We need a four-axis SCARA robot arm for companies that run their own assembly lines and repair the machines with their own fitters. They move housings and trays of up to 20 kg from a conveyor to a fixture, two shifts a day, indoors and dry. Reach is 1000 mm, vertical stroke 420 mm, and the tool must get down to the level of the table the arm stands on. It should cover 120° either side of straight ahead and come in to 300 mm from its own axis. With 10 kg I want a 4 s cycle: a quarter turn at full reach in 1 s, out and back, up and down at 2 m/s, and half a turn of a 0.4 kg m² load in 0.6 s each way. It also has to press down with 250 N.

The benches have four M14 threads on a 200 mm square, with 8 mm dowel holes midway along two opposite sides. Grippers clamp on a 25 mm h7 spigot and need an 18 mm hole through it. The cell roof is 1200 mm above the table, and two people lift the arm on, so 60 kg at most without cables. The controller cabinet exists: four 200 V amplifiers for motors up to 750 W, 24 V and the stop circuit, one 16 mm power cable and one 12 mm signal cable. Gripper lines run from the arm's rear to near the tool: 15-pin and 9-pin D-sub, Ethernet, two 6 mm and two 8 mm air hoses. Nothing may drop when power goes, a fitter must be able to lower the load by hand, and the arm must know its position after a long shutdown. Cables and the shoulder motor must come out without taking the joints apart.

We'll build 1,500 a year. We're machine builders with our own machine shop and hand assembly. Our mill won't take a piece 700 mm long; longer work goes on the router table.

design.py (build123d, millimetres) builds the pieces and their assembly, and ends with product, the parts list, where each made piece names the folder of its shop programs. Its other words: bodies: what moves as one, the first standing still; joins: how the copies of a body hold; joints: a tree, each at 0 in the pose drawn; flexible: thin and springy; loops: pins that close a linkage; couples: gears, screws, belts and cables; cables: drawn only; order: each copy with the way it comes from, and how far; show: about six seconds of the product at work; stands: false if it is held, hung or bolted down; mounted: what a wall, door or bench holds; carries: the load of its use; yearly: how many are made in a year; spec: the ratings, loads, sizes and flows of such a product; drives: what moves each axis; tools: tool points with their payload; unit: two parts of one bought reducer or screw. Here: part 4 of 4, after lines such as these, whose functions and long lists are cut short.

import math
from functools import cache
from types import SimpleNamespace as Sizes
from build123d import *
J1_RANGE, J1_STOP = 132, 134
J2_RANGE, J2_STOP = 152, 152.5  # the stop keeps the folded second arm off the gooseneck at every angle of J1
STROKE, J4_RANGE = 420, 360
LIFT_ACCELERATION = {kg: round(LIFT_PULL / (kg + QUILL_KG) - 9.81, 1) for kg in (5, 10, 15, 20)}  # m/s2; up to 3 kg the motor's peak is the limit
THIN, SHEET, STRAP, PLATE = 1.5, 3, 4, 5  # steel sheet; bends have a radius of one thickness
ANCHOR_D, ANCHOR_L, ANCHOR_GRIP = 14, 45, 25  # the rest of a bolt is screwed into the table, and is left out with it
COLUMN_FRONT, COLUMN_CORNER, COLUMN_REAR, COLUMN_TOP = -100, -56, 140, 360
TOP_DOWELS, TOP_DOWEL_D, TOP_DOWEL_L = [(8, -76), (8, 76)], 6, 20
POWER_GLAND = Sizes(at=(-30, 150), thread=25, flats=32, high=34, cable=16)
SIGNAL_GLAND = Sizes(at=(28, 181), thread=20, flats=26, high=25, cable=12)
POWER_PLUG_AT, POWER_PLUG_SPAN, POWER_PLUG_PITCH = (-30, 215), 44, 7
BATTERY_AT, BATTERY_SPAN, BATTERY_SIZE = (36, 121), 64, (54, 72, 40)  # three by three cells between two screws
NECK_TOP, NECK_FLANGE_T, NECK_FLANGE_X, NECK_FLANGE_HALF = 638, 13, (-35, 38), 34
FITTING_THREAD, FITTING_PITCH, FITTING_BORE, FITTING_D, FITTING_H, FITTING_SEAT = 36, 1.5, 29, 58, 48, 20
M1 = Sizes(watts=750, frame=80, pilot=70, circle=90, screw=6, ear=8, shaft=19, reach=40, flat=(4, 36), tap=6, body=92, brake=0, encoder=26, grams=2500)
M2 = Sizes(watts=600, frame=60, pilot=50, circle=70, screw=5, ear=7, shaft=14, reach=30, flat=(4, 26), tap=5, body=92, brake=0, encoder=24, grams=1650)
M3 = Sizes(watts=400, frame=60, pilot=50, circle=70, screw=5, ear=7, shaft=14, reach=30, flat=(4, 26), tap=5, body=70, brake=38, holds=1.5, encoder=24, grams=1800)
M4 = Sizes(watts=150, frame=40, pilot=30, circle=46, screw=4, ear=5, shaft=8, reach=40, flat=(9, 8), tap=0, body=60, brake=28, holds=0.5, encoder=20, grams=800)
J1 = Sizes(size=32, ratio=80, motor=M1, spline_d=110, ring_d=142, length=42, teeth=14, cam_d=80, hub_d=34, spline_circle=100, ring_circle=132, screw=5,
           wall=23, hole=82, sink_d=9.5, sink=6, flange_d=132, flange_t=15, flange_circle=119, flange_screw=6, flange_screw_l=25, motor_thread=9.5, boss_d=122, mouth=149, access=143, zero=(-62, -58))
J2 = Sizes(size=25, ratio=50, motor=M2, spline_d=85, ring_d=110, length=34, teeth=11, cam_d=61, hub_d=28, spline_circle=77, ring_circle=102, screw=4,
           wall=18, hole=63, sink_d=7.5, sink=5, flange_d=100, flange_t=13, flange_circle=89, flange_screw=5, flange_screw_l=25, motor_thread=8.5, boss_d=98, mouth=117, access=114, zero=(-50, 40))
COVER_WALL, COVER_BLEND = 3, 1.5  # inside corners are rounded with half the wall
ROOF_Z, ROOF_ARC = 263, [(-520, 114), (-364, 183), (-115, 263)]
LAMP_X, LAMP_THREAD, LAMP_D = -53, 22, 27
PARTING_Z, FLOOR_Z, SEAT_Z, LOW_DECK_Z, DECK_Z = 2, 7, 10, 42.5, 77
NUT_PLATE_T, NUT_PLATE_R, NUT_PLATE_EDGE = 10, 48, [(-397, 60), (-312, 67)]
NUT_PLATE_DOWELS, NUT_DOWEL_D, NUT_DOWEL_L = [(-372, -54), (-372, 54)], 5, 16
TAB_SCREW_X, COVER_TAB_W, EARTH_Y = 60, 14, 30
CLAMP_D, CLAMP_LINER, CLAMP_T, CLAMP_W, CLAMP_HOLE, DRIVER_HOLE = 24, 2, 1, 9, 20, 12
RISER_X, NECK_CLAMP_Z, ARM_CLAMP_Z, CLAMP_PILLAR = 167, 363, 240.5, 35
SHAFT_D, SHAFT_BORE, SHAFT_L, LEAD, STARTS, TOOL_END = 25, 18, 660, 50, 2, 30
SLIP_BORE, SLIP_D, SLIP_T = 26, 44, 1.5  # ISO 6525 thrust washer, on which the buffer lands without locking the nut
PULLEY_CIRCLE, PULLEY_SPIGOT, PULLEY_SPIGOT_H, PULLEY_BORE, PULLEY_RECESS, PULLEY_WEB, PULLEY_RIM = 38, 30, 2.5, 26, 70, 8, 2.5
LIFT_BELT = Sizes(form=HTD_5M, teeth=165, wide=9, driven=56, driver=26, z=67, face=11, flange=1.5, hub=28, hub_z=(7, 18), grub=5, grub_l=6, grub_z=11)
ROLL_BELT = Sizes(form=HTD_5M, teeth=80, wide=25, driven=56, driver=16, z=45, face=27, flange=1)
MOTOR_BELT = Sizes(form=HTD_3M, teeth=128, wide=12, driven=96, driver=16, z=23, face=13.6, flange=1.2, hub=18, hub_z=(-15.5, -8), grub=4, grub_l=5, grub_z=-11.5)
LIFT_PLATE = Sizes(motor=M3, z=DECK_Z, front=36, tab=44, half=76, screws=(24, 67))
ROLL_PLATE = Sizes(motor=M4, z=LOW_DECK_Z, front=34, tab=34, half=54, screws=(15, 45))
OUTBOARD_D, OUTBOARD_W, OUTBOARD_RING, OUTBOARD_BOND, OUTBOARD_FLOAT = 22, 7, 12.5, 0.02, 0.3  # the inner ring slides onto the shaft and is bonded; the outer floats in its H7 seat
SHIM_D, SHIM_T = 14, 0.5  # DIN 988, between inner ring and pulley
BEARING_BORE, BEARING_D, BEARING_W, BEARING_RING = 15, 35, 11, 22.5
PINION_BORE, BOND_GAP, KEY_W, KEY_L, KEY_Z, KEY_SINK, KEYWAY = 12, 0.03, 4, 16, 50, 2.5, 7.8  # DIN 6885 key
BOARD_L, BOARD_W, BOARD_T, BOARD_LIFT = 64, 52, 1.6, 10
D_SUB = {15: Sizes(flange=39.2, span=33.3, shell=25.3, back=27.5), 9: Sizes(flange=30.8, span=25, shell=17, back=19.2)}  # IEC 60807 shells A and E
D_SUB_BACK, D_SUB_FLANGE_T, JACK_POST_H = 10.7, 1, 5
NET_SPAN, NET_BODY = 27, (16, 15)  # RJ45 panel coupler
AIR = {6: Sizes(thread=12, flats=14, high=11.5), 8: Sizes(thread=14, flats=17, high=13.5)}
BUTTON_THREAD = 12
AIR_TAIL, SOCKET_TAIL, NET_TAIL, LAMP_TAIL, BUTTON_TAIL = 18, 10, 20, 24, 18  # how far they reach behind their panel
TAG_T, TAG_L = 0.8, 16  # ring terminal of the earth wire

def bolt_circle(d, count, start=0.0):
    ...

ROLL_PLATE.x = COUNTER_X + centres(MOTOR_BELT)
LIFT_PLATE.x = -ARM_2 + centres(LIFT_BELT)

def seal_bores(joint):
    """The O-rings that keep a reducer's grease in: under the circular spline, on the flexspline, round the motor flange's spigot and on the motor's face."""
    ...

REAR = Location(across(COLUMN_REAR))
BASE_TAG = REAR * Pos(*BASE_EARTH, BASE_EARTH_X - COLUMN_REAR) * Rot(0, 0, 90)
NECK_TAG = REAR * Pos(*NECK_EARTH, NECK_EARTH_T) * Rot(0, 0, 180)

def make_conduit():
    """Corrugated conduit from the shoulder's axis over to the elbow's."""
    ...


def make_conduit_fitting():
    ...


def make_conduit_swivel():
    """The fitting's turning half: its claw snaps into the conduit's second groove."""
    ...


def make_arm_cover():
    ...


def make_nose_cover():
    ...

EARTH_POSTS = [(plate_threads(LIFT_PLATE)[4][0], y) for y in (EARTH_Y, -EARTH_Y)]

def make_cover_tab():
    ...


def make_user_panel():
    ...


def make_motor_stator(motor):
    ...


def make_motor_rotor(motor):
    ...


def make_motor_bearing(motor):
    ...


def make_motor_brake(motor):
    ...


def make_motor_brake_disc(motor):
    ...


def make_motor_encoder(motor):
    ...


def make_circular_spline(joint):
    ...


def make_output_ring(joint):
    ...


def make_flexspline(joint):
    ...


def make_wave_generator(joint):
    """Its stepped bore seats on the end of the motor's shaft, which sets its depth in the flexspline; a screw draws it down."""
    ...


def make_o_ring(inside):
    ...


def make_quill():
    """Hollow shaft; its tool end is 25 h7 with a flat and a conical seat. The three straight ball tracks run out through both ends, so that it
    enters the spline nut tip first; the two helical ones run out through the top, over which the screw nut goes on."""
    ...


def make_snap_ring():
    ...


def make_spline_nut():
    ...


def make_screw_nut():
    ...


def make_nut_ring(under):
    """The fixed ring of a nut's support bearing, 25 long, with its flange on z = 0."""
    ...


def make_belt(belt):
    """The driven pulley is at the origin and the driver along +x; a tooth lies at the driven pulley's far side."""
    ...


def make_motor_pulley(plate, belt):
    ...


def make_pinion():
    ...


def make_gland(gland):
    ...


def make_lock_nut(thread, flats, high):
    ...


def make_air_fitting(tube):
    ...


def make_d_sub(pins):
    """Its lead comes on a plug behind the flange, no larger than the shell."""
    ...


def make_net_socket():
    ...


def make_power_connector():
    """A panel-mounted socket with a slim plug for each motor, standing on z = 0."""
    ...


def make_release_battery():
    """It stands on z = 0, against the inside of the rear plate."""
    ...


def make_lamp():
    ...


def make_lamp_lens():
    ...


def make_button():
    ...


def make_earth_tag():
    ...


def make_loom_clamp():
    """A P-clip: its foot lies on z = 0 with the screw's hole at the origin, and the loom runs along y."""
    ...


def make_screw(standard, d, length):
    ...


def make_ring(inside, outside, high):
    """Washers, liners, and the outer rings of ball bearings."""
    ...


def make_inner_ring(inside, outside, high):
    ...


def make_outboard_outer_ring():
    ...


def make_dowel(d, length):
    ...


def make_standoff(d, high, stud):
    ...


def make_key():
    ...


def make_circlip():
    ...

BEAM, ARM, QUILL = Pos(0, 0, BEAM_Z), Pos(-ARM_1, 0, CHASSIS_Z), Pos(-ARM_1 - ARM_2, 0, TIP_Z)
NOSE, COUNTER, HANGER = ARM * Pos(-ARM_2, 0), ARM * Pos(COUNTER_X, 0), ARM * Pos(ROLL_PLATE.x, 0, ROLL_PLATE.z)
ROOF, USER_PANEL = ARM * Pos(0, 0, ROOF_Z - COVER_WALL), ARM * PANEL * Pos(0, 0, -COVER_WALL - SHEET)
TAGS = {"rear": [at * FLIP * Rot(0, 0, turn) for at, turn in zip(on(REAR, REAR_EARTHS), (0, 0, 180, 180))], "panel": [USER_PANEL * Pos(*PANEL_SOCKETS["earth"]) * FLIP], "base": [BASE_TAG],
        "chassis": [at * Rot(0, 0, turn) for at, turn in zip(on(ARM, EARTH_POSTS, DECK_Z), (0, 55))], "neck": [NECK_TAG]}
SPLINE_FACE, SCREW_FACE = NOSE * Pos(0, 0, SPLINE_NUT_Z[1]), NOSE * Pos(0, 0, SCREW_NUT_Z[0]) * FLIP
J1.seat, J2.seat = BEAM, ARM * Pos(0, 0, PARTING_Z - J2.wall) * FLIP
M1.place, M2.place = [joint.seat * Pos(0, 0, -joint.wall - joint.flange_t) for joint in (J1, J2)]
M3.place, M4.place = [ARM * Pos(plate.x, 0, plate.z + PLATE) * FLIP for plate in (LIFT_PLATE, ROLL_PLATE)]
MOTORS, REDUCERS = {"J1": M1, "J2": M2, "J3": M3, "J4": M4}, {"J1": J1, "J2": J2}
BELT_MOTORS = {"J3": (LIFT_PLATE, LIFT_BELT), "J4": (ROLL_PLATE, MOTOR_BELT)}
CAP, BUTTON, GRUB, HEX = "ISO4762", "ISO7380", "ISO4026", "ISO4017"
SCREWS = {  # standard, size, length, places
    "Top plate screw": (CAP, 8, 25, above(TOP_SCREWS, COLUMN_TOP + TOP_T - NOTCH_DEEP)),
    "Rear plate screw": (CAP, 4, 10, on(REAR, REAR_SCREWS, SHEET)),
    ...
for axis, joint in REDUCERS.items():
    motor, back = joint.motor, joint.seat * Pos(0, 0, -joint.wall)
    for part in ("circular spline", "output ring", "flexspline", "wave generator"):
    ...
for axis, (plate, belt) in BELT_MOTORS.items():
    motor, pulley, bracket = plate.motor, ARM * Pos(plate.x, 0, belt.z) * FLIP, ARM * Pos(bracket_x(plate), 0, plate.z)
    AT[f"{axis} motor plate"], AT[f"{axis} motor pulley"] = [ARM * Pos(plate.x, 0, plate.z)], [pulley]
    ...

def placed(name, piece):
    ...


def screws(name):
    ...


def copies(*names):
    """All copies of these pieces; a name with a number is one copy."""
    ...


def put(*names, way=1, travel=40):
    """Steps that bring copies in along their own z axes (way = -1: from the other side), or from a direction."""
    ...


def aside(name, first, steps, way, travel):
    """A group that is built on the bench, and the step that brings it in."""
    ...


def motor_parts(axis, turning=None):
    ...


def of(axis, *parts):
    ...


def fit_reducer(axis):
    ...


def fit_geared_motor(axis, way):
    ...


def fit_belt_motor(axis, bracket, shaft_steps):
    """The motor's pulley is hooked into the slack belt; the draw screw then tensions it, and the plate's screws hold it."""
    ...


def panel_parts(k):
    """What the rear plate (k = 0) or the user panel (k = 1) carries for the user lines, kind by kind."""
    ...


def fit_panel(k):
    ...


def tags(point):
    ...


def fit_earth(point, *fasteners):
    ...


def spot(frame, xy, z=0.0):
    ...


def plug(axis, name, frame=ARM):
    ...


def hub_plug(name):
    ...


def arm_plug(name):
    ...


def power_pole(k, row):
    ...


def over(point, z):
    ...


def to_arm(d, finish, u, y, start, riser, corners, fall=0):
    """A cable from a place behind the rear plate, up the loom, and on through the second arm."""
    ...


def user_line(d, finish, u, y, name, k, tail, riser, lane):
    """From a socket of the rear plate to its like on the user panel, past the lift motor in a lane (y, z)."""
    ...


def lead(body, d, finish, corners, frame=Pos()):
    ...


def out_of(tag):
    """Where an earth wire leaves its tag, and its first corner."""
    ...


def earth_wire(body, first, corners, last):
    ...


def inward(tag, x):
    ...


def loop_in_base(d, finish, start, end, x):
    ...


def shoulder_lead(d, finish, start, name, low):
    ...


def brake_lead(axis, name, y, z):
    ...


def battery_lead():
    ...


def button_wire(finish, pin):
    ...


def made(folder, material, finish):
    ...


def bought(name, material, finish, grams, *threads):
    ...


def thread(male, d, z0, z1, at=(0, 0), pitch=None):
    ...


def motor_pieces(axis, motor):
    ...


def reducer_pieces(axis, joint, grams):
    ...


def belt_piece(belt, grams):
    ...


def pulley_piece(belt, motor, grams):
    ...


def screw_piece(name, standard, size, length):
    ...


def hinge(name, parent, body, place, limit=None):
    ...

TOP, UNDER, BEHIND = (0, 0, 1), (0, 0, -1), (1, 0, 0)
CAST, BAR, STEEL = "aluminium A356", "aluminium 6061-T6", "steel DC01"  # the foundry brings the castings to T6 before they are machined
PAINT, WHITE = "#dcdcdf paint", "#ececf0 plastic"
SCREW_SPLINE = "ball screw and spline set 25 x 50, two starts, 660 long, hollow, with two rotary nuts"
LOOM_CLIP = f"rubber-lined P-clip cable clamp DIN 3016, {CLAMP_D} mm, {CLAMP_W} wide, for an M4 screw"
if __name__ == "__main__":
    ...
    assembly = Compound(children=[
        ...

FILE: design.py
        *placed("Cover tab", make_cover_tab()),  # Cover tab
        *placed("Arm cover", make_arm_cover()),  # Arm cover
        *placed("User panel", make_user_panel()),  # User panel
        *placed("Nose cover", make_nose_cover()),  # Nose cover
        *placed("J1 motor stator", make_motor_stator(M1)),  # J1 motor stator
        *placed("J1 motor rotor", make_motor_rotor(M1)),  # J1 motor rotor
        *placed("J1 motor bearing", make_motor_bearing(M1)),  # J1 motor bearing
        *placed("J1 encoder", make_motor_encoder(M1)),  # J1 encoder
        *placed("J2 motor stator", make_motor_stator(M2)),  # J2 motor stator
        *placed("J2 motor rotor", make_motor_rotor(M2)),  # J2 motor rotor
        *placed("J2 motor bearing", make_motor_bearing(M2)),  # J2 motor bearing
        *placed("J2 encoder", make_motor_encoder(M2)),  # J2 encoder
        *placed("J3 motor stator", make_motor_stator(M3)),  # J3 motor stator
        *placed("J3 motor rotor", make_motor_rotor(M3)),  # J3 motor rotor
        *placed("J3 motor bearing", make_motor_bearing(M3)),  # J3 motor bearing
        *placed("J3 encoder", make_motor_encoder(M3)),  # J3 encoder
        *placed("J3 brake", make_motor_brake(M3)),  # J3 brake
        *placed("J3 brake disc", make_motor_brake_disc(M3)),  # J3 brake disc
        *placed("J4 motor stator", make_motor_stator(M4)),  # J4 motor stator
        *placed("J4 motor rotor", make_motor_rotor(M4)),  # J4 motor rotor
        *placed("J4 motor bearing", make_motor_bearing(M4)),  # J4 motor bearing
        *placed("J4 encoder", make_motor_encoder(M4)),  # J4 encoder
        *placed("J4 brake", make_motor_brake(M4)),  # J4 brake
        *placed("J4 brake disc", make_motor_brake_disc(M4)),  # J4 brake disc
        *placed("J1 circular spline", make_circular_spline(J1)),  # J1 circular spline
        *placed("J1 output ring", make_output_ring(J1)),  # J1 output ring
        *placed("J1 flexspline", make_flexspline(J1)),  # J1 flexspline
        *placed("J1 wave generator", make_wave_generator(J1)),  # J1 wave generator
        *placed("J1 spline seal", make_o_ring(seal_bores(J1)["spline"])),  # J1 spline seal
        *placed("J1 output seal", make_o_ring(seal_bores(J1)["output"])),  # J1 output seal
        *placed("J1 flange seal", make_o_ring(seal_bores(J1)["flange"])),  # J1 flange seal
        *placed("J1 motor seal", make_o_ring(seal_bores(J1)["motor"])),  # J1 motor seal
        *placed("J2 circular spline", make_circular_spline(J2)),  # J2 circular spline
        *placed("J2 output ring", make_output_ring(J2)),  # J2 output ring
        *placed("J2 flexspline", make_flexspline(J2)),  # J2 flexspline
        *placed("J2 wave generator", make_wave_generator(J2)),  # J2 wave generator
        *placed("J2 spline seal", make_o_ring(seal_bores(J2)["spline"])),  # J2 spline seal
        *placed("J2 output seal", make_o_ring(seal_bores(J2)["output"])),  # J2 output seal
        *placed("J2 flange seal", make_o_ring(seal_bores(J2)["flange"])),  # J2 flange seal
        *placed("J2 motor seal", make_o_ring(seal_bores(J2)["motor"])),  # J2 motor seal
        *placed("Quill", make_quill()),  # Quill
        *placed("Spline nut", make_spline_nut()),  # Spline nut
        *placed("Screw nut", make_screw_nut()),  # Screw nut
        *placed("Spline nut ring", make_nut_ring(18)),  # Spline nut ring
        *placed("Screw nut ring", make_nut_ring(8)),  # Screw nut ring
        *placed("Lift belt", make_belt(LIFT_BELT)),  # Lift belt
        *placed("Roll belt", make_belt(ROLL_BELT)),  # Roll belt
        *placed("Roll motor belt", make_belt(MOTOR_BELT)),  # Roll motor belt
        *placed("J3 motor pulley", make_motor_pulley(LIFT_PLATE, LIFT_BELT)),  # J3 motor pulley
        *placed("J4 motor pulley", make_motor_pulley(ROLL_PLATE, MOTOR_BELT)),  # J4 motor pulley
        *placed("Counter bearing outer ring", make_ring(BEARING_RING + 0.4, BEARING_D, BEARING_W)),  # Counter bearing outer ring
        *placed("Counter bearing inner ring", make_inner_ring(BEARING_BORE, BEARING_RING, BEARING_W)),  # Counter bearing inner ring
        *placed("Outboard bearing outer ring", make_outboard_outer_ring()),  # Outboard bearing outer ring
        *placed("Outboard bearing inner ring", make_inner_ring(M4.shaft, OUTBOARD_RING, OUTBOARD_W)),  # Outboard bearing inner ring
        *placed("Pulley shim", make_ring(M4.shaft, SHIM_D, SHIM_T)),  # Pulley shim
        *placed("Circlip", make_circlip()),  # Circlip
        *placed("Key", make_key()),  # Key
        *placed("Pinion", make_pinion()),  # Pinion
        *placed("Snap ring", make_snap_ring()),  # Snap ring
        *placed("Thrust washer", make_ring(SLIP_BORE, SLIP_D, SLIP_T)),  # Thrust washer
        *placed("Top plate dowel", make_dowel(TOP_DOWEL_D, TOP_DOWEL_L)),  # Top plate dowel
        *placed("Nut plate dowel", make_dowel(NUT_DOWEL_D, NUT_DOWEL_L)),  # Nut plate dowel
        *placed("Anchor washer", make_ring(15, 24, 2.5)),  # Anchor washer
        *placed("Anchor spring washer", make_ring(14.2, 24.1, 3)),  # Anchor spring washer
        *placed("Hub board standoff", make_standoff(3, BOARD_LIFT, 0)),  # Hub board standoff
        *placed("Arm board standoff", make_standoff(3, BOARD_LIFT, 6)),  # Arm board standoff
        *placed("Cover standoff", make_standoff(4, NUT_PLATE_T, 8)),  # Cover standoff
        *placed("Conduit", make_conduit()),  # Conduit
        *placed("Conduit fitting", make_conduit_fitting()),  # Conduit fitting
        *placed("Conduit swivel", make_conduit_swivel()),  # Conduit swivel
        *placed("Conduit lock nut", make_lock_nut(FITTING_THREAD, 46, 6)),  # Conduit lock nut
        *placed("Power gland", make_gland(POWER_GLAND)),  # Power gland
        *placed("Signal gland", make_gland(SIGNAL_GLAND)),  # Signal gland
        *placed("Power gland nut", make_lock_nut(POWER_GLAND.thread, POWER_GLAND.flats, 6)),  # Power gland nut
        *placed("Signal gland nut", make_lock_nut(SIGNAL_GLAND.thread, SIGNAL_GLAND.flats, 6)),  # Signal gland nut
        *placed("Air fitting 6", make_air_fitting(6)),  # Air fitting 6
        *placed("Air fitting 8", make_air_fitting(8)),  # Air fitting 8
        *placed("Air fitting nut 6", make_lock_nut(AIR[6].thread, AIR[6].flats, 3)),  # Air fitting nut 6
        *placed("Air fitting nut 8", make_lock_nut(AIR[8].thread, AIR[8].flats, 3)),  # Air fitting nut 8
        *placed("Socket 15", make_d_sub(15)),  # Socket 15
        *placed("Socket 9", make_d_sub(9)),  # Socket 9
        *placed("Jack post", make_standoff(3, JACK_POST_H, 5)),  # Jack post

        *placed("Ethernet socket", make_net_socket()),  # Ethernet socket
        *placed("Power connector", make_power_connector()),  # Power connector
        *placed("Release battery", make_release_battery()),  # Release battery
        *placed("Earth tag", make_earth_tag()),  # Earth tag
        *placed("Loom clamp", make_loom_clamp()),  # Loom clamp
        *placed("Loom clamp liner", make_ring(CLAMP_D, CLAMP_D + 2 * CLAMP_LINER, CLAMP_W)),  # Loom clamp liner
        *placed("Clamp standoff", make_standoff(4, CLAMP_PILLAR, 0)),  # Clamp standoff
        *placed("Lamp", make_lamp()),  # Lamp
        *placed("Lamp lens", make_lamp_lens()),  # Lamp lens
        *placed("Lamp nut", make_lock_nut(LAMP_THREAD, 26, 3)),  # Lamp nut
        *placed("Release button", make_button()),  # Release button
        *placed("Button nut", make_lock_nut(BUTTON_THREAD, 15, 3)),  # Button nut
        *placed("Anchor bolt", make_screw(HEX, ANCHOR_D, ANCHOR_GRIP)),  # Anchor bolt
        *screws("Top plate screw"),  # Top plate screw
        *screws("Rear plate screw"),  # Rear plate screw
        *screws("Power connector screw"),  # Power connector screw
        *screws("Ethernet socket screw"),  # Ethernet socket screw
        *screws("Hub standoff screw"),  # Hub standoff screw
        *screws("Hub board screw"),  # Hub board screw
        *screws("Battery screw"),  # Battery screw
        *screws("Main earth screw"),  # Main earth screw
        *screws("Earth screw"),  # Earth screw
        *screws("Gooseneck earth screw"),  # Gooseneck earth screw
        *screws("Gooseneck screw"),  # Gooseneck screw
        *screws("Gooseneck cover screw"),  # Gooseneck cover screw
        *screws("Hatch screw"),  # Hatch screw
        *screws("Shoulder stop bolt"),  # Shoulder stop bolt
        *screws("Elbow stop bolt"),  # Elbow stop bolt
        *screws("End cap screw"),  # End cap screw
        *screws("Shoulder lid screw"),  # Shoulder lid screw
        *screws("Elbow lid screw"),  # Elbow lid screw
        *screws("Spline ring screw"),  # Spline ring screw
        *screws("Screw ring screw"),  # Screw ring screw
        *screws("Spline pulley screw"),  # Spline pulley screw
        *screws("Screw pulley screw"),  # Screw pulley screw
        *screws("Nut plate screw"),  # Nut plate screw
        *screws("Counter housing screw"),  # Counter housing screw
        *screws("Countershaft screw"),  # Countershaft screw
        *screws("Counter wheel screw"),  # Counter wheel screw
        *screws("Jack screw"),  # Jack screw
        *screws("Hanger screw"),  # Hanger screw
        *screws("Arm board screw"),  # Arm board screw
        *screws("Leg foot screw"),  # Leg foot screw
        *screws("Leg head screw"),  # Leg head screw
        *screws("Loom clamp screw"),  # Loom clamp screw
        *screws("Clamp standoff screw"),  # Clamp standoff screw
        *screws("Cover tab screw"),  # Cover tab screw
        *screws("Cover screw"),  # Cover screw
        *screws("Roof screw"),  # Roof screw
        *screws("Tail screw"),  # Tail screw
        *screws("User panel screw"),  # User panel screw
        *screws("Nose cover screw"),  # Nose cover screw
        *screws("Collar screw"),  # Collar screw
        *screws("J1 spline screw"),  # J1 spline screw
        *screws("J1 output screw"),  # J1 output screw
        *screws("J1 flange screw"),  # J1 flange screw
        *screws("J1 motor screw"),  # J1 motor screw
        *screws("J1 set screw"),  # J1 set screw
        *screws("J1 hub screw"),  # J1 hub screw
        *screws("J2 spline screw"),  # J2 spline screw
        *screws("J2 output screw"),  # J2 output screw
        *screws("J2 flange screw"),  # J2 flange screw
        *screws("J2 motor screw"),  # J2 motor screw
        *screws("J2 set screw"),  # J2 set screw
        *screws("J2 hub screw"),  # J2 hub screw
        *screws("J3 motor screw"),  # J3 motor screw
        *screws("J3 set screw"),  # J3 set screw
        *screws("J3 hub screw"),  # J3 hub screw
        *screws("J3 plate screw"),  # J3 plate screw
        *screws("J3 bracket screw"),  # J3 bracket screw
        *screws("J3 draw screw"),  # J3 draw screw
        *screws("J4 motor screw"),  # J4 motor screw
        *screws("J4 set screw"),  # J4 set screw
        *screws("J4 plate screw"),  # J4 plate screw
        *screws("J4 bracket screw"),  # J4 bracket screw
        *screws("J4 draw screw"),  # J4 draw screw
    ])

product = {
    "name": "Four-axis SCARA robot, 1000 mm reach, 20 kg",
    "yearly": 1500,
    "pieces": {
        "Base": made("base", CAST, PAINT),
        "Top plate": made("top_plate", BAR, "aluminium"),
        "Stop pad": made("stop_pad", "TPU", "black rubber"),
        "Elbow pad": made("elbow_pad", "TPU", "black rubber"),
        "J1 motor flange": made("shoulder_flange", BAR, "aluminium"),
        "Rear plate": made("rear_plate", STEEL, "zinc steel"),
        "Hub board": made("hub_board", "FR4", "green"),
        "Gooseneck": made("gooseneck", CAST, PAINT),
        "Gooseneck cover": made("gooseneck_cover", "ABS V0", WHITE),
        "Gooseneck hatch": made("gooseneck_hatch", STEEL, "zinc steel"),
        "Beam": made("beam", "aluminium 6063-T6", "#a4a5a8 anodised aluminium"),
        "End cap": made("end_cap", "ABS", WHITE),
        "Shoulder lid": made("shoulder_lid", "ABS", WHITE),
        "Elbow lid": made("elbow_lid", STEEL, "zinc steel"),
        "Chassis": made("chassis", CAST, "#55565a paint"),
        "J2 motor flange": made("elbow_flange", BAR, "aluminium"),
        "Nut plate": made("nut_plate", BAR, "aluminium"),
        "Spline pulley": made("spline_pulley", BAR, "aluminium"),
        "Screw pulley": made("screw_pulley", BAR, "aluminium"),
        "Counter wheel": made("counter_wheel", BAR, "aluminium"),
        "Countershaft": made("countershaft", "steel C45", "blackened steel"),
        "Bearing sleeve": made("bearing_sleeve", "free-cutting steel 11SMnPb30", "blackened steel"),
        "Bearing spacer": made("bearing_spacer", "free-cutting steel 11SMnPb30", "blackened steel"),
        "Countershaft washer": made("countershaft_washer", STEEL, "zinc steel"),
        "Pulley flange": made("pulley_flange", STEEL, "zinc steel"),
        "Counter housing": made("counter_housing", BAR, "aluminium"),
        "J3 motor plate": made("lift_motor_plate", STEEL, "zinc steel"),
        "J4 motor plate": made("roll_motor_plate", STEEL, "zinc steel"),
        "Bearing hanger": made("bearing_hanger", BAR, "aluminium"),
        "Tension bracket": made("tension_bracket", STEEL, "zinc steel"),
        "Stop collar": made("stop_collar", "stainless steel 303", "stainless steel"),
        "Buffer": made("buffer", "rubber NBR", "#b9822a rubber"),
        "Arm board": made("arm_board", "FR4", "green"),
        "Support leg": made("support_leg", STEEL, "zinc steel"),
        "Conduit plate": made("conduit_plate", STEEL, "zinc steel"),
        "Cover tab": made("cover_tab", STEEL, "zinc steel"),
        "Arm cover": made("arm_cover", "ABS V0", WHITE),
        "User panel": made("user_panel", STEEL, "zinc steel"),
        "Nose cover": made("nose_cover", "ABS", "#16248c plastic"),
        **{name: piece for axis, motor in MOTORS.items() for name, piece in motor_pieces(axis, motor).items()},
        **reducer_pieces("J1", J1, 2940),
        **reducer_pieces("J2", J2, 1310),
        "Quill": bought(SCREW_SPLINE, "hardened shaft steel", "bright steel", 1170),
        "Spline nut": bought(SCREW_SPLINE, "bearing steel", "bright steel", 690, *[thread(False, 4, 0, -10, at) for at in bolt_circle(PULLEY_CIRCLE, 6)]),
        "Screw nut": bought(SCREW_SPLINE, "bearing steel", "bright steel", 530, *[thread(False, 4, 0, -10, at) for at in bolt_circle(PULLEY_CIRCLE, 6)]),
        "Spline nut ring": bought(SCREW_SPLINE, "bearing steel", "grey steel", 360),
        "Screw nut ring": bought(SCREW_SPLINE, "bearing steel", "grey steel", 360),
        "Lift belt": belt_piece(LIFT_BELT, 24),
        "Roll belt": belt_piece(ROLL_BELT, 35),
        "Roll motor belt": belt_piece(MOTOR_BELT, 9),
        "J3 motor pulley": pulley_piece(LIFT_BELT, M3, 55),
        "J4 motor pulley": pulley_piece(MOTOR_BELT, M4, 10),
        "Pinion": bought(f"timing pulley HTD 5M, {ROLL_BELT.driver} teeth, {ROLL_BELT.wide} mm belt, two flanges, bore {PINION_BORE}, keyway", "steel C45", "blackened steel", 68),
        **{f"Counter bearing {ring} ring": bought("angular contact ball bearing 7202 B, 15 x 35 x 11, sealed, matched for light preload", "bearing steel", "bright steel", grams)
           for ring, grams in (("outer", 30), ("inner", 16))},
        **{f"Outboard bearing {ring} ring": {"bought": "BEARING 608"} for ring in ("outer", "inner")},
        "Pulley shim": bought(f"shim ring {M4.shaft} x {SHIM_D} x {SHIM_T}, steel, DIN 988", "steel", "bright steel", 0.4),
        "Circlip": {**bought("bore circlip DIN 472 35 x 1.5, groove 37 x 1.6", "spring steel", "blackened steel", 3.5), "flexible": True},
        "Snap ring": {**bought("round wire snap ring DIN 7993 A 25, wire 2", "spring steel", "blackened steel", 1.9), "flexible": True},
        "Thrust washer": bought(f"thrust washer ISO 6525, {SLIP_BORE} x {SLIP_D} x {SLIP_T}, PTFE face on a steel back", "steel", "grey steel", 11),
        "Key": bought(f"parallel key DIN6885 A {KEY_W} x {KEY_W} x {KEY_L}, steel C45", "steel C45", "bright steel", 2.6),
        "Top plate dowel": {"bought": f"ISO2338 {TOP_DOWEL_D}x{TOP_DOWEL_L}"},
        "Nut plate dowel": {"bought": f"ISO2338 {NUT_DOWEL_D}x{NUT_DOWEL_L}"},
        "Anchor bolt": bought(f"hexagon bolt M{ANCHOR_D} x {ANCHOR_L}, class 8.8; {ANCHOR_L - ANCHOR_GRIP} of it lie in the table and are not drawn", "steel", "zinc steel", 72),
        "Anchor washer": bought("small washer ISO7092 M14, 24 x 2.5", "steel", "zinc steel", 5.4),
        "Anchor spring washer": bought("spring washer DIN127 M14, pressed flat", "spring steel", "zinc steel", 6.9),
        "Hub board standoff": bought("brass board pillar M3, 10 high, tapped through", "brass", "brass", 1.6, thread(False, 3, BOARD_LIFT, 0)),
        "Arm board standoff": bought("brass board pillar M3, 10 high, stud 6", "brass", "brass", 2, thread(False, 3, BOARD_LIFT, 1), thread(True, 3, 0, -6)),
        "Cover standoff": bought("brass pillar M4, 10 high, stud 8", "brass", "brass", 3.5, thread(False, 4, NUT_PLATE_T, 1), thread(True, 4, 0, -8)),
        "Conduit": bought("corrugated polyamide conduit 38, 1030 long", "PA6", "#141414 plastic", 150),
        "Conduit fitting": bought("swivel conduit fitting M36 x 1.5 for conduit 38", "PA6", "#232323 plastic", 25, thread(True, FITTING_THREAD, 0, -12, pitch=FITTING_PITCH)),
        "Conduit swivel": bought("swivel conduit fitting M36 x 1.5 for conduit 38", "PA6", "#232323 plastic", 50),
        "Conduit lock nut": bought("hex lock nut M36x1.5, 46 across flats, 6 high", "PA6", "black plastic", 5.5, thread(False, FITTING_THREAD, 0, 6, pitch=FITTING_PITCH)),
        **{f"{kind} gland": bought(f"cable gland M{gland.thread} x 1.5 for a {gland.cable} mm cable, nylon, IP68", "PA6", "black plastic", 0.8 * gland.thread, thread(True, gland.thread, 0, -10, pitch=1.5))
           for kind, gland in (("Power", POWER_GLAND), ("Signal", SIGNAL_GLAND))},
        **{f"{kind} gland nut": bought(f"hex lock nut M{gland.thread}x1.5, nylon", "PA6", "black plastic", 2.5, thread(False, gland.thread, 0, 6, pitch=1.5))
           for kind, gland in (("Power", POWER_GLAND), ("Signal", SIGNAL_GLAND))},
        **{f"Air fitting {tube}": bought(f"push-in bulkhead union M{size.thread}x1, {tube} mm tube, 10 bar", "brass", "#38383a plastic", 2.5 * tube, thread(True, size.thread, 0, 3 - AIR_TAIL, pitch=1))
           for tube, size in AIR.items()},
        **{f"Air fitting nut {tube}": bought(f"hex lock nut M{size.thread}x1, brass", "brass", "nickel", 0.25 * tube, thread(False, size.thread, 0, 3, pitch=1)) for tube, size in AIR.items()},
        **{f"Socket {pins}": bought(f"D-sub panel connector, {pins} pins, front mounted, with a keyed plug for its lead", "steel", "nickel", 0.7 * pins) for pins in D_SUB},
        "Jack post": bought(f"brass pillar M3, {JACK_POST_H} high, stud 5, for a D-sub's locking screw", "brass", "nickel", 1, thread(False, 3, JACK_POST_H, 1), thread(True, 3, 0, -5)),
        "Ethernet socket": bought("RJ45 panel socket, Cat 5e, with M3 inserts", "PBT", "black plastic", 9, *[thread(False, 3, 0, -5, at) for at in bolt_circle(NET_SPAN, 2)]),
        "Power connector": bought("keyed panel connector with four 4-pole plugs 17 x 7, 600 V 20 A, with M3 inserts", "PA6", "white plastic", 45, *[thread(False, 3, 0, 6, at) for at in bolt_circle(POWER_PLUG_SPAN, 2)]),
        "Release battery": bought("battery case with nine CR123A lithium cells in series, 27 V, with M3 inserts and a two-core lead", "ABS", "black plastic", 200,
                                  *[thread(False, 3, 0, 6, at) for at in bolt_circle(BATTERY_SPAN, 2, 90)]),
        "Earth tag": bought("ring terminal M5, 2.5 mm2, bare", "copper", "tin", 1.2),
        "Loom clamp": bought(LOOM_CLIP, "steel", "zinc steel", 9),
        "Loom clamp liner": bought(LOOM_CLIP, "rubber EPDM", "black rubber", 1.8),
        "Clamp standoff": bought(f"brass pillar M4, {CLAMP_PILLAR} high, tapped through", "brass", "brass", 9, thread(False, 4, CLAMP_PILLAR, 0)),
        "Lamp": bought("dome indicator lamp 22 mm, LED, 24 V DC 0.5 W, orange", "brass", "chrome", 40, thread(True, LAMP_THREAD, 0, -14, pitch=1)),
        "Lamp lens": bought("dome indicator lamp 22 mm, LED, 24 V DC 0.5 W, orange", "PC", "#d8551c plastic", 3),
        "Lamp nut": bought("hex lock nut M22x1, brass", "brass", "nickel", 5, thread(False, LAMP_THREAD, 0, 3, pitch=1)),
        "Release button": bought("panel push button 12 mm, momentary, 24 V 2 A", "stainless steel", "stainless steel", 9, thread(True, BUTTON_THREAD, 0, -12, pitch=1)),
        "Button nut": bought("hex lock nut M12x1, steel", "steel", "nickel", 1.5, thread(False, BUTTON_THREAD, 0, 3, pitch=1)),
        **{name: screw_piece(name, *screw[:3]) for name, screw in SCREWS.items()},
    },
    "bodies": {
        "base": ["Base-1"],
        "first arm": copies("Beam", "End cap", "End cap screw", "Shoulder lid", "Shoulder lid screw", "Elbow lid", "Elbow lid screw", "Shoulder stop bolt", "Elbow stop bolt",
                            *[name for axis in REDUCERS for name in of(axis, "output ring", "flexspline", "output seal", "output screw")]),
        "second arm": copies("Chassis", *of("J2", "circular spline", "spline seal", "spline screw", "motor flange", "flange seal", "motor seal", "flange screw", "motor screw"),
                             *[name for axis in ("J2", "J3", "J4") for name in motor_parts(axis, False)],
                             *[name for axis in BELT_MOTORS for name in of(axis, "motor plate", "motor screw", "plate screw", "bracket screw", "draw screw")],
                             "Bearing hanger", "Hanger screw", "Outboard bearing outer ring",
                             "Tension bracket", "Lift belt", "Roll belt", "Roll motor belt", "Spline nut ring", "Spline ring screw", "Screw nut ring", "Screw ring screw",
                             "Nut plate", "Nut plate dowel", "Nut plate screw", "Counter housing", "Counter housing screw", "Jack screw", "Counter bearing outer ring", "Bearing spacer", "Circlip",
                             "Arm board", "Arm board standoff", "Arm board screw", *tags("chassis"), *tags("panel"), "Earth screw-2", "Earth screw-3", "Main earth screw-5", "Elbow pad",
                             "Support leg", "Leg foot screw", "Leg head screw", "Loom clamp-2", "Loom clamp liner-2", "Loom clamp screw-2", "Clamp standoff", "Clamp standoff screw",
                             "Conduit plate", "Conduit fitting-2", "Conduit lock nut", "Lamp", "Lamp lens", "Lamp nut", "Cover standoff", "Cover tab", "Cover tab screw",
                             "Arm cover", "Cover screw", "Roof screw", "Tail screw", "User panel", "User panel screw", "Release button", "Button nut",
                             *[copy for group in panel_parts(1).values() for copy in group], "Nose cover", "Nose cover screw"),
        "spline nut": copies("Spline nut", "Spline pulley", "Spline pulley screw"),
        "quill": copies("Quill", "Stop collar", "Collar screw", "Buffer", "Snap ring"),
        "screw nut": copies("Screw nut", "Screw pulley", "Pulley flange", "Screw pulley screw", "Thrust washer"),
        "countershaft": copies("Countershaft", "Key", "Counter wheel", "Counter bearing inner ring", "Bearing sleeve", "Countershaft washer", "Countershaft screw", "Pinion", "Counter wheel screw"),
        **{f"{axis} rotor": copies(*motor_parts(axis, True), *of(axis, "wave generator" if axis in REDUCERS else "motor pulley", "set screw", "hub screw")) for axis in ("J1", "J2", "J3")},
        "J4 rotor": copies(*motor_parts("J4", True), *of("J4", "motor pulley", "set screw"), "Pulley shim", "Outboard bearing inner ring"),
        "conduit": copies("Conduit", "Conduit swivel"),
    },
    "joins": [
        *[[pin, "Base-1", "press"] for pin in copies("Top plate dowel")],
        *[[pin, "Chassis-1", "press"] for pin in copies("Nut plate dowel")],
        *[[pad, "Top plate-1", "glue"] for pad in copies("Stop pad")],
        *[[pad, "Chassis-1", "glue"] for pad in copies("Elbow pad")],
        *[[collar, "Quill-1", "clamp"] for collar in copies("Stop collar")],
        *[["Conduit-1", swivel, "snap"] for swivel in copies("Conduit swivel")],
        ["Outboard bearing inner ring-1", "J4 motor rotor-1", "glue"],  # anaerobic retaining compound of medium strength: no pressing force passes the motor's bearings
        ["Buffer-1", "Stop collar-2", "glue"],
        ["Thrust washer-1", "Screw nut-1", "glue"],
        ["Pinion-1", "Countershaft-1", "glue"],  # retaining compound takes the play out of its key
    ],
    "joints": [
        hinge("J1", "base", "first arm", J1.seat, J1_RANGE),
        hinge("J2", "first arm", "second arm", J2.seat, J2_RANGE),
        hinge("J4", "second arm", "spline nut", SPLINE_FACE, J4_RANGE),
        {"name": "J3", "type": "slide", "on": "spline nut", "moves": "quill", "at": list(NOSE.position), "axis": TOP, "range": [-STROKE, 0]},
        hinge("screw nut", "second arm", "screw nut", SCREW_FACE),
        hinge("countershaft", "second arm", "countershaft", COUNTER),
        *[hinge(f"{axis} rotor", "base" if axis == "J1" else "second arm", f"{axis} rotor", motor.place) for axis, motor in MOTORS.items()],
        hinge("conduit swivel", "base", "conduit", Pos(0, 0, NECK_TOP + 13)),
    ],
    "loops": [{"between": ["conduit", "second arm"], "at": list(spot(ROOF, (0, 0), 13)), "axis": TOP}],
    "couples": [
        {"follows": "J1 rotor", "drive": "J1", "ratio": -J1.ratio, "between": ["J1 wave generator-1", "J1 flexspline-1"], "unit": True},
        {"follows": "J2 rotor", "drive": "J2", "ratio": J2.ratio, "between": ["J2 wave generator-1", "J2 flexspline-1"], "unit": True},
        # The screw nut, and the J3 rotor after it, also turn with J4, one turn of the nut for one of the quill; only J3's share is given
        {"follows": "screw nut", "drive": "J3", "ratio": -360 / LEAD, "between": ["Screw nut-1", "Quill-1"], "unit": True},
        {"follows": "J3 rotor", "drive": "screw nut", "between": ["J3 motor pulley-1", "Screw pulley-1"], "belt": "Lift belt-1"},
        {"follows": "countershaft", "drive": "J4", "between": ["Pinion-1", "Spline pulley-1"], "belt": "Roll belt-1"},
        {"follows": "J4 rotor", "drive": "countershaft", "between": ["J4 motor pulley-1", "Counter wheel-1"], "belt": "Roll motor belt-1"},
    ],
    "drives": [
        {"joint": "J1", "by": ["J1 motor stator-1", "J1 motor rotor-1"], "rated": 134, "peak": 395, "speed": 375},  # 2.39 N m x 80 x 0.7; the peak is the reducer's
        {"joint": "J2", "by": ["J2 motor stator-1", "J2 motor rotor-1"], "rated": 66, "peak": 127, "speed": 600},  # 1.91 N m x 50 x 0.7; the peak is the reducer's
        {"joint": "J3", "by": ["J3 motor stator-1", "J3 motor rotor-1"], "rated": 305, "peak": 915, "speed": 2300, "brake": True, "with": "J4",  # 1.27 N m, 23.2 mm a turn, 0.9
         "acceleration_by_payload_kg": LIFT_ACCELERATION},
        # At top speed the J3 motor makes 5950 rpm and the screw nut 2760. The greatest payload hangs on the motor with 0.77 N m, half of what the brake holds.
        # The rated 10 kg reach top speed in 146 mm and the brake stops them in 235; 20 kg reach 1450 mm/s at mid stroke and are stopped in 195.
        # On the way down the controller keeps to a speed from which the brake stops the quill short of its buffer.
        # At J4's peak the roll belt pulls 606 N and the motor's belt 187; that belt is set to 95 N a strand (340 Hz), so that it never goes slack.
        {"joint": "J4", "by": ["J4 motor stator-1", "J4 motor rotor-1"], "rated": 9, "peak": 27, "speed": 1400, "brake": True},  # 0.48 N m x 21 x 0.9
    ],
    "tools": [{"on": "Quill-1", "at": list(QUILL.position), "payload_kg": 20}],
    # Every rail but the release battery's comes from the controller's cabinet, which holds the mains breaker, the amplifiers with their overload trips, and the two-channel stop circuit
    #   that opens the motors' contactor, shorts the motors of J1, J2 and J4 through their dynamic brakes and drops the holding brakes. J3 is stopped by its brake alone.
    #   Half a second later, at rest, its motor is shorted too, and stays so while motor power is off: the release button lets a loaded quill sink, not drop.
    #   The cabinet is left out, and its two cables end at their glands
    # Motor power, 200 V three-phase from four amplifiers: power gland, power connector (20 A a pole), then one four-core lead to each motor;
    #   J1 4.4 A (17 peak), J2 4.2 A (15), J3 2.5 A (9), J4 1.6 A (6).
    # Encoders, 5 V 0.32 A from the hub board's converter, and a serial pair each to its amplifier: signal gland, hub board, one four-core lead to each encoder.
    # Control, 24 V 1 A: signal gland, fuse on the hub board, eight-core lead to the arm board. That board's converter feeds its gyro at 3.3 V; it passes the controller's
    #   outputs on to the J3 brake (0.4 A), the J4 brake (0.25 A) and the lamp (20 mA) by two-core leads; the release button, on two wires, feeds both brakes through diodes.
    #   The button is fed by the eighth core, which a relay on the hub board changes over from the 24 V to the release battery when the 24 V is gone.
    #   Diodes in both brake outputs keep the battery out of the cabinet.
    #   A 33 V suppressor across each brake lets it close in about 20 ms, and a TVS array guards the gyro's serial pair. The control cable's plug on the hub board
    #   and the button's on the arm board are JST XH; all others are JST PH, so that neither fits another socket.
    # Earth: power gland, rear plate, and from there a 2.5 mm2 wire each to base, gooseneck and chassis, and on from the chassis to the user panel.
    #   Every terminal lies on bare metal, under a screw and a toothed washer of its own.
    #   Each motor has the fourth core of its lead. The first arm holds nothing live, and has no wire.
    # User lines, from the rear plate to the user panel: 15 and 9 wires, Ethernet, and air tubes of 6, 6, 8 and 8.
    # The loom is 24.7 across, and its clamps' liners squeeze it. Each of its plugs passes the conduit's fittings; the widest are drawn in first.
    # Leads have spare length, so that the rear plate can be laid down and the arm cover lifted; they are drawn taut
    "cables": [
        *[lead("base", gland.cable, "black PVC", [spot(REAR, gland.at, gland.high), spot(REAR, gland.at, -12)]) for gland in (POWER_GLAND, SIGNAL_GLAND)],
        *[loop_in_base(5.5, "orange PVC", spot(REAR * Pos(*POWER_GLAND.at), at, -12), power_pole(k, -1), 84) for k, at in enumerate(bolt_circle(9, 4, 45))],
        *[loop_in_base(5, "grey PVC", spot(REAR * Pos(*SIGNAL_GLAND.at), (y, 0), -12), hub_plug(name), 102) for y, name in ((-3, "encoders in"), (3, "control in"))],
        battery_lead(),
        lead("base", 3, "green PVC", [*out_of(TAGS["rear"][0]), inward(TAGS["rear"][0], COLUMN_REAR - 30), spot(REAR, POWER_GLAND.at, -30), spot(REAR, POWER_GLAND.at, -12)]),
        earth_wire("base", TAGS["rear"][2], [inward(TAGS["rear"][2], 90), inward(BASE_TAG, 90)], BASE_TAG),
        earth_wire("base", TAGS["rear"][3], [inward(TAGS["rear"][3], 94), (94, -55, 270), over(inward(NECK_TAG, 94), 319), over(out_of(NECK_TAG)[1], 319)], NECK_TAG),
        earth_wire("second arm", TAGS["chassis"][1], [spot(ARM, xy, z) for xy, z in (((-62, 13), 140), ((-100, 42), 189), ((-200, 42), 189))], TAGS["panel"][0]),
        shoulder_lead(5.5, "orange PVC", power_pole(0, 1), "power", None),
        shoulder_lead(4, "green PVC", hub_plug("J1"), "encoder", 205),
        to_arm(5.5, "orange PVC", -9.4, -2, [power_pole(1, 1)], 66, [over(plug("J2", "power"), 165), plug("J2", "power")], 50),
        to_arm(4, "green PVC", -10, 2.7, [hub_plug("J2")], 100, [over(plug("J2", "encoder"), 165), plug("J2", "encoder")], 50),
        to_arm(5.5, "orange PVC", -3.6, -2.7, [power_pole(2, 1)], 74, [over(plug("J3", "power"), 205), plug("J3", "power")]),
        to_arm(4, "green PVC", -1.7, 1.7, [hub_plug("J3")], 104, [over(plug("J3", "encoder"), 226), plug("J3", "encoder")]),
        to_arm(5.5, "orange PVC", 1.8, -3.4, [power_pole(3, 1)], 82, [(-100, -38, 142), (-184, -38, 142), over(plug("J4", "power"), 142), plug("J4", "power")]),
        to_arm(4, "green PVC", -8, -6.5, [hub_plug("J4")], 108, [(-100, -36, 172), (-184, -36, 172), over(plug("J4", "encoder"), 172), plug("J4", "encoder")]),
        to_arm(5, "grey PVC", -4.2, -8.9, [hub_plug("arm")], 95, [(-100, -42, 153), (-290, -42, 153), over(arm_plug("loom"), 140), arm_plug("loom")]),
        to_arm(3, "green PVC", -6.4, 1.1, out_of(TAGS["rear"][1]), 90, [(-50, EARTH_Y, 150), (-50, EARTH_Y, DECK_Z + 2.3), (EARTH_POSTS[0][0] + TAG_L, EARTH_Y, DECK_Z + 2.3)]),
        user_line(8, "blue plastic", -5.3, 6.5, "air 8", 0, 4, 62, (42, 172)),
        user_line(8, "white plastic", 2.6, 7.9, "air 8", 1, 4, 71, (42, 181)),
        user_line(6, "blue plastic", 1.3, -9.2, "air 6", 0, 4, 70, (-43, 173)),
        user_line(6, "white plastic", 6.7, -6.5, "air 6", 1, 4, 78, (-43, 180)),
        user_line(6, "grey PVC", 9.3, -1.1, "15", None, SOCKET_TAIL - SHEET, 88, (-42, 164)),
        user_line(5, "grey PVC", 3.7, 1.5, "9", None, SOCKET_TAIL - SHEET, 81, (42, 156)),
        user_line(5.5, "blue PVC", 8.4, 4.6, "net", None, NET_TAIL, 74, (42, 163)),
        brake_lead("J3", "lift brake", -51, 130),
        brake_lead("J4", "roll brake", -47, 125),
        lead("second arm", 3, "red PVC", [(LAMP_X, 0, ROOF_Z - COVER_WALL - LAMP_TAIL), (LAMP_X, 0, 214), (-100, 51, 200), (-200, 51, 130), over(arm_plug("lamp"), 130), arm_plug("lamp")], ARM),
        button_wire("red PVC", 1),
        button_wire("white PVC", -1),
    ],
    "order": [
        {"put": ["Base-1"]},
        *put("Anchor washer"), *put("Anchor spring washer"), *put("Anchor bolt"), *put("Top plate dowel"), *fit_earth("base", "Earth screw-1"),
        *aside("shoulder", ["Top plate"], [*put("Stop pad"), *fit_reducer("J1"), *fit_geared_motor("J1", UNDER)], TOP, 160),
        *put("Top plate screw"),
        *aside("beam", ["Beam"], put("Shoulder stop bolt", "Elbow stop bolt"), TOP, 70),
        *put("J1 output screw", travel=70),
        *aside("elbow", ["Chassis"], [*put("Nut plate dowel"), *put("Elbow pad", way=-1), *fit_reducer("J2")], TOP, 60),
        *put("J2 output screw", travel=70),
        *put("Spline nut", "Spline nut ring", travel=130), *put("Spline ring screw", travel=80),
        *aside("counter bearings", ["Counter housing"], [*put("Counter bearing outer ring-2", "Counter bearing inner ring-2", way=-1), *put("Bearing sleeve", "Bearing spacer", way=-1),
                                                         *put("Counter bearing outer ring-1", "Counter bearing inner ring-1", way=-1), *put("Circlip")], UNDER, 40),
        *put("Counter housing screw-1", "Counter housing screw-4"),  # finger-tight, with the housing slid toward the nose
        *aside("countershaft", ["Countershaft"], [*put("Counter wheel", way=-1), *put("Counter wheel screw"), *put("Key"), *put("Pinion"), *put("Countershaft washer-2"), *put("Countershaft screw-2")], TOP, 90),
        *put("Countershaft washer-1"), *put("Countershaft screw-1"),
        *put("Roll motor belt", travel=70), *put("Roll belt", travel=60), *put("Spline pulley", travel=60), *put("Spline pulley screw", travel=60),  # into the slack belt
        *put("Jack screw", travel=55), *put("Counter housing screw-2", "Counter housing screw-3"),  # 300 N a strand; then all four screws are tightened
        # The outboard bearing is slid on flush with the end of the upright shaft. Once its bond has set it centres its hanger, whose screws are tightened
        # with the bearing's play taken up toward the tab.
        *fit_belt_motor("J4", "Tension bracket-2", [*put("Pulley shim", way=-1), *put("Outboard bearing outer ring", "Outboard bearing inner ring", way=-1),
                                                    *put("Bearing hanger", way=-1), *put("Hanger screw", travel=140)]),
        # The quill comes with its screw nut on, and is lowered tip first; the spline nut is turned by its pulley until its balls meet the tracks.
        *aside("quill", ["Quill", "Screw nut", "Screw nut ring"], [*put("Thrust washer", travel=450), *put("Nut plate", way=-1, travel=200), *put("Screw ring screw"), *put("Screw pulley", travel=200),
                                                                   *put("Lift belt", way=-1, travel=200), *put("Pulley flange", travel=200), *put("Screw pulley screw")], TOP, 200),
        *put("Nut plate screw"),
        *fit_belt_motor("J3", "Tension bracket-1", put("J3 hub screw")),
        *fit_geared_motor("J2", TOP),
        *put("Arm board standoff"), *put("Arm board"), *put("Arm board screw"), *fit_earth("chassis", "Earth screw-2", "Earth screw-3"),
        *put("Cover standoff"), *put("Cover tab"), *put("Cover tab screw"),
        *aside("conduit support", ["Conduit plate"], [*put("Conduit fitting-2", "Conduit swivel-2"), *put("Conduit lock nut"), *put("Lamp", "Lamp lens"), *put("Lamp nut"),
                                                      *put("Support leg", way=-1), *put("Leg head screw")], TOP, 80),
        *put("Leg foot screw"),
        *aside("loom clamp", ["Clamp standoff"], [*put("Loom clamp-2", "Loom clamp liner-2", way=(0, -1, 0)), *put("Loom clamp screw-2")], BEHIND, 110),  # left open until the loom is in
        *put("Clamp standoff screw"),
        *put("Gooseneck", way=BEHIND, travel=200), *put("Gooseneck screw", travel=70), *fit_earth("neck", "Gooseneck earth screw"),
        *put("Conduit fitting-1", "Conduit swivel-1"),
        *aside("cover", ["User panel"], [*fit_panel(1), *put("Release button"), *put("Button nut"), *fit_earth("panel", "Main earth screw-5"),
                                         *put("Arm cover", travel=260), *put("User panel screw")], TOP, 600),
        *put("Conduit", travel=60),  # with the loom in it; the cover is lifted along it while the leads are clamped and plugged
        *put("Loom clamp-1", "Loom clamp liner-1", way=BEHIND), *put("Loom clamp screw-1"),
        *put("Cover screw", travel=200), *put("Roof screw"), *put("Tail screw"), *put("Nose cover", way=-1, travel=120), *put("Nose cover screw"),
        *put("Stop collar-1", way=-1, travel=60), *put("Buffer"), *put("Stop collar-2"), *put("Snap ring"), *put("Collar screw"),
        *aside("rear plate", ["Rear plate"], [*put("Power gland", "Signal gland"), *put("Power gland nut", "Signal gland nut"), *fit_panel(0),
                                              *put("Power connector"), *put("Power connector screw"), *put("Release battery"), *put("Battery screw"), *fit_earth("rear", *copies("Main earth screw")[:4]),
                                              *put("Hub board standoff"), *put("Hub standoff screw"), *put("Hub board"), *put("Hub board screw")], BEHIND, 80),
        *put("Rear plate screw"),
        *put("Gooseneck cover", way=BEHIND), *put("Gooseneck cover screw"), *put("Gooseneck hatch"), *put("Hatch screw"),
        *put("End cap"), *put("End cap screw"), *put("Shoulder lid"), *put("Shoulder lid screw", travel=30), *put("Elbow lid"), *put("Elbow lid screw"),
    ],
    "show": [
        {"move": {"J1": 45, "J2": 70, "J4": -115}, "seconds": 1.1},
        {"move": {"J3": -340}, "seconds": 0.6},
        {"move": {"J3": -40}, "seconds": 0.6},
        {"move": {"J1": -90, "J2": -85, "J4": 265}, "seconds": 1.7},
        {"move": {"J3": -340}, "seconds": 0.6},
        {"move": {"J3": 0}, "seconds": 0.6},
        {"move": {"J1": 0, "J2": 0, "J4": 0}, "seconds": 1.2},
    ],
    "carries": [{"on": ["Quill-1"], "newtons": 200}],
    "spec": {
        "grams": 51200,
        "size": [1256, 230, 1089],
        "volts": 200,
        "watts": sum(motor.watts for motor in MOTORS.values()),
        "loads": [
            {"on": "Quill-1", "newtons": 250, "way": TOP, "at": list(QUILL.position)},  # the rated push
            {"on": "Gooseneck-1", "newtons": 250, "way": [0, 1, 0], "at": [0, -NECK_FLANGE_HALF, NECK_TOP - NECK_FLANGE_T / 2]},  # a hand
        ],
    },
    "stands": False,
    "mounted": copies("Base", "Anchor bolt"),
}
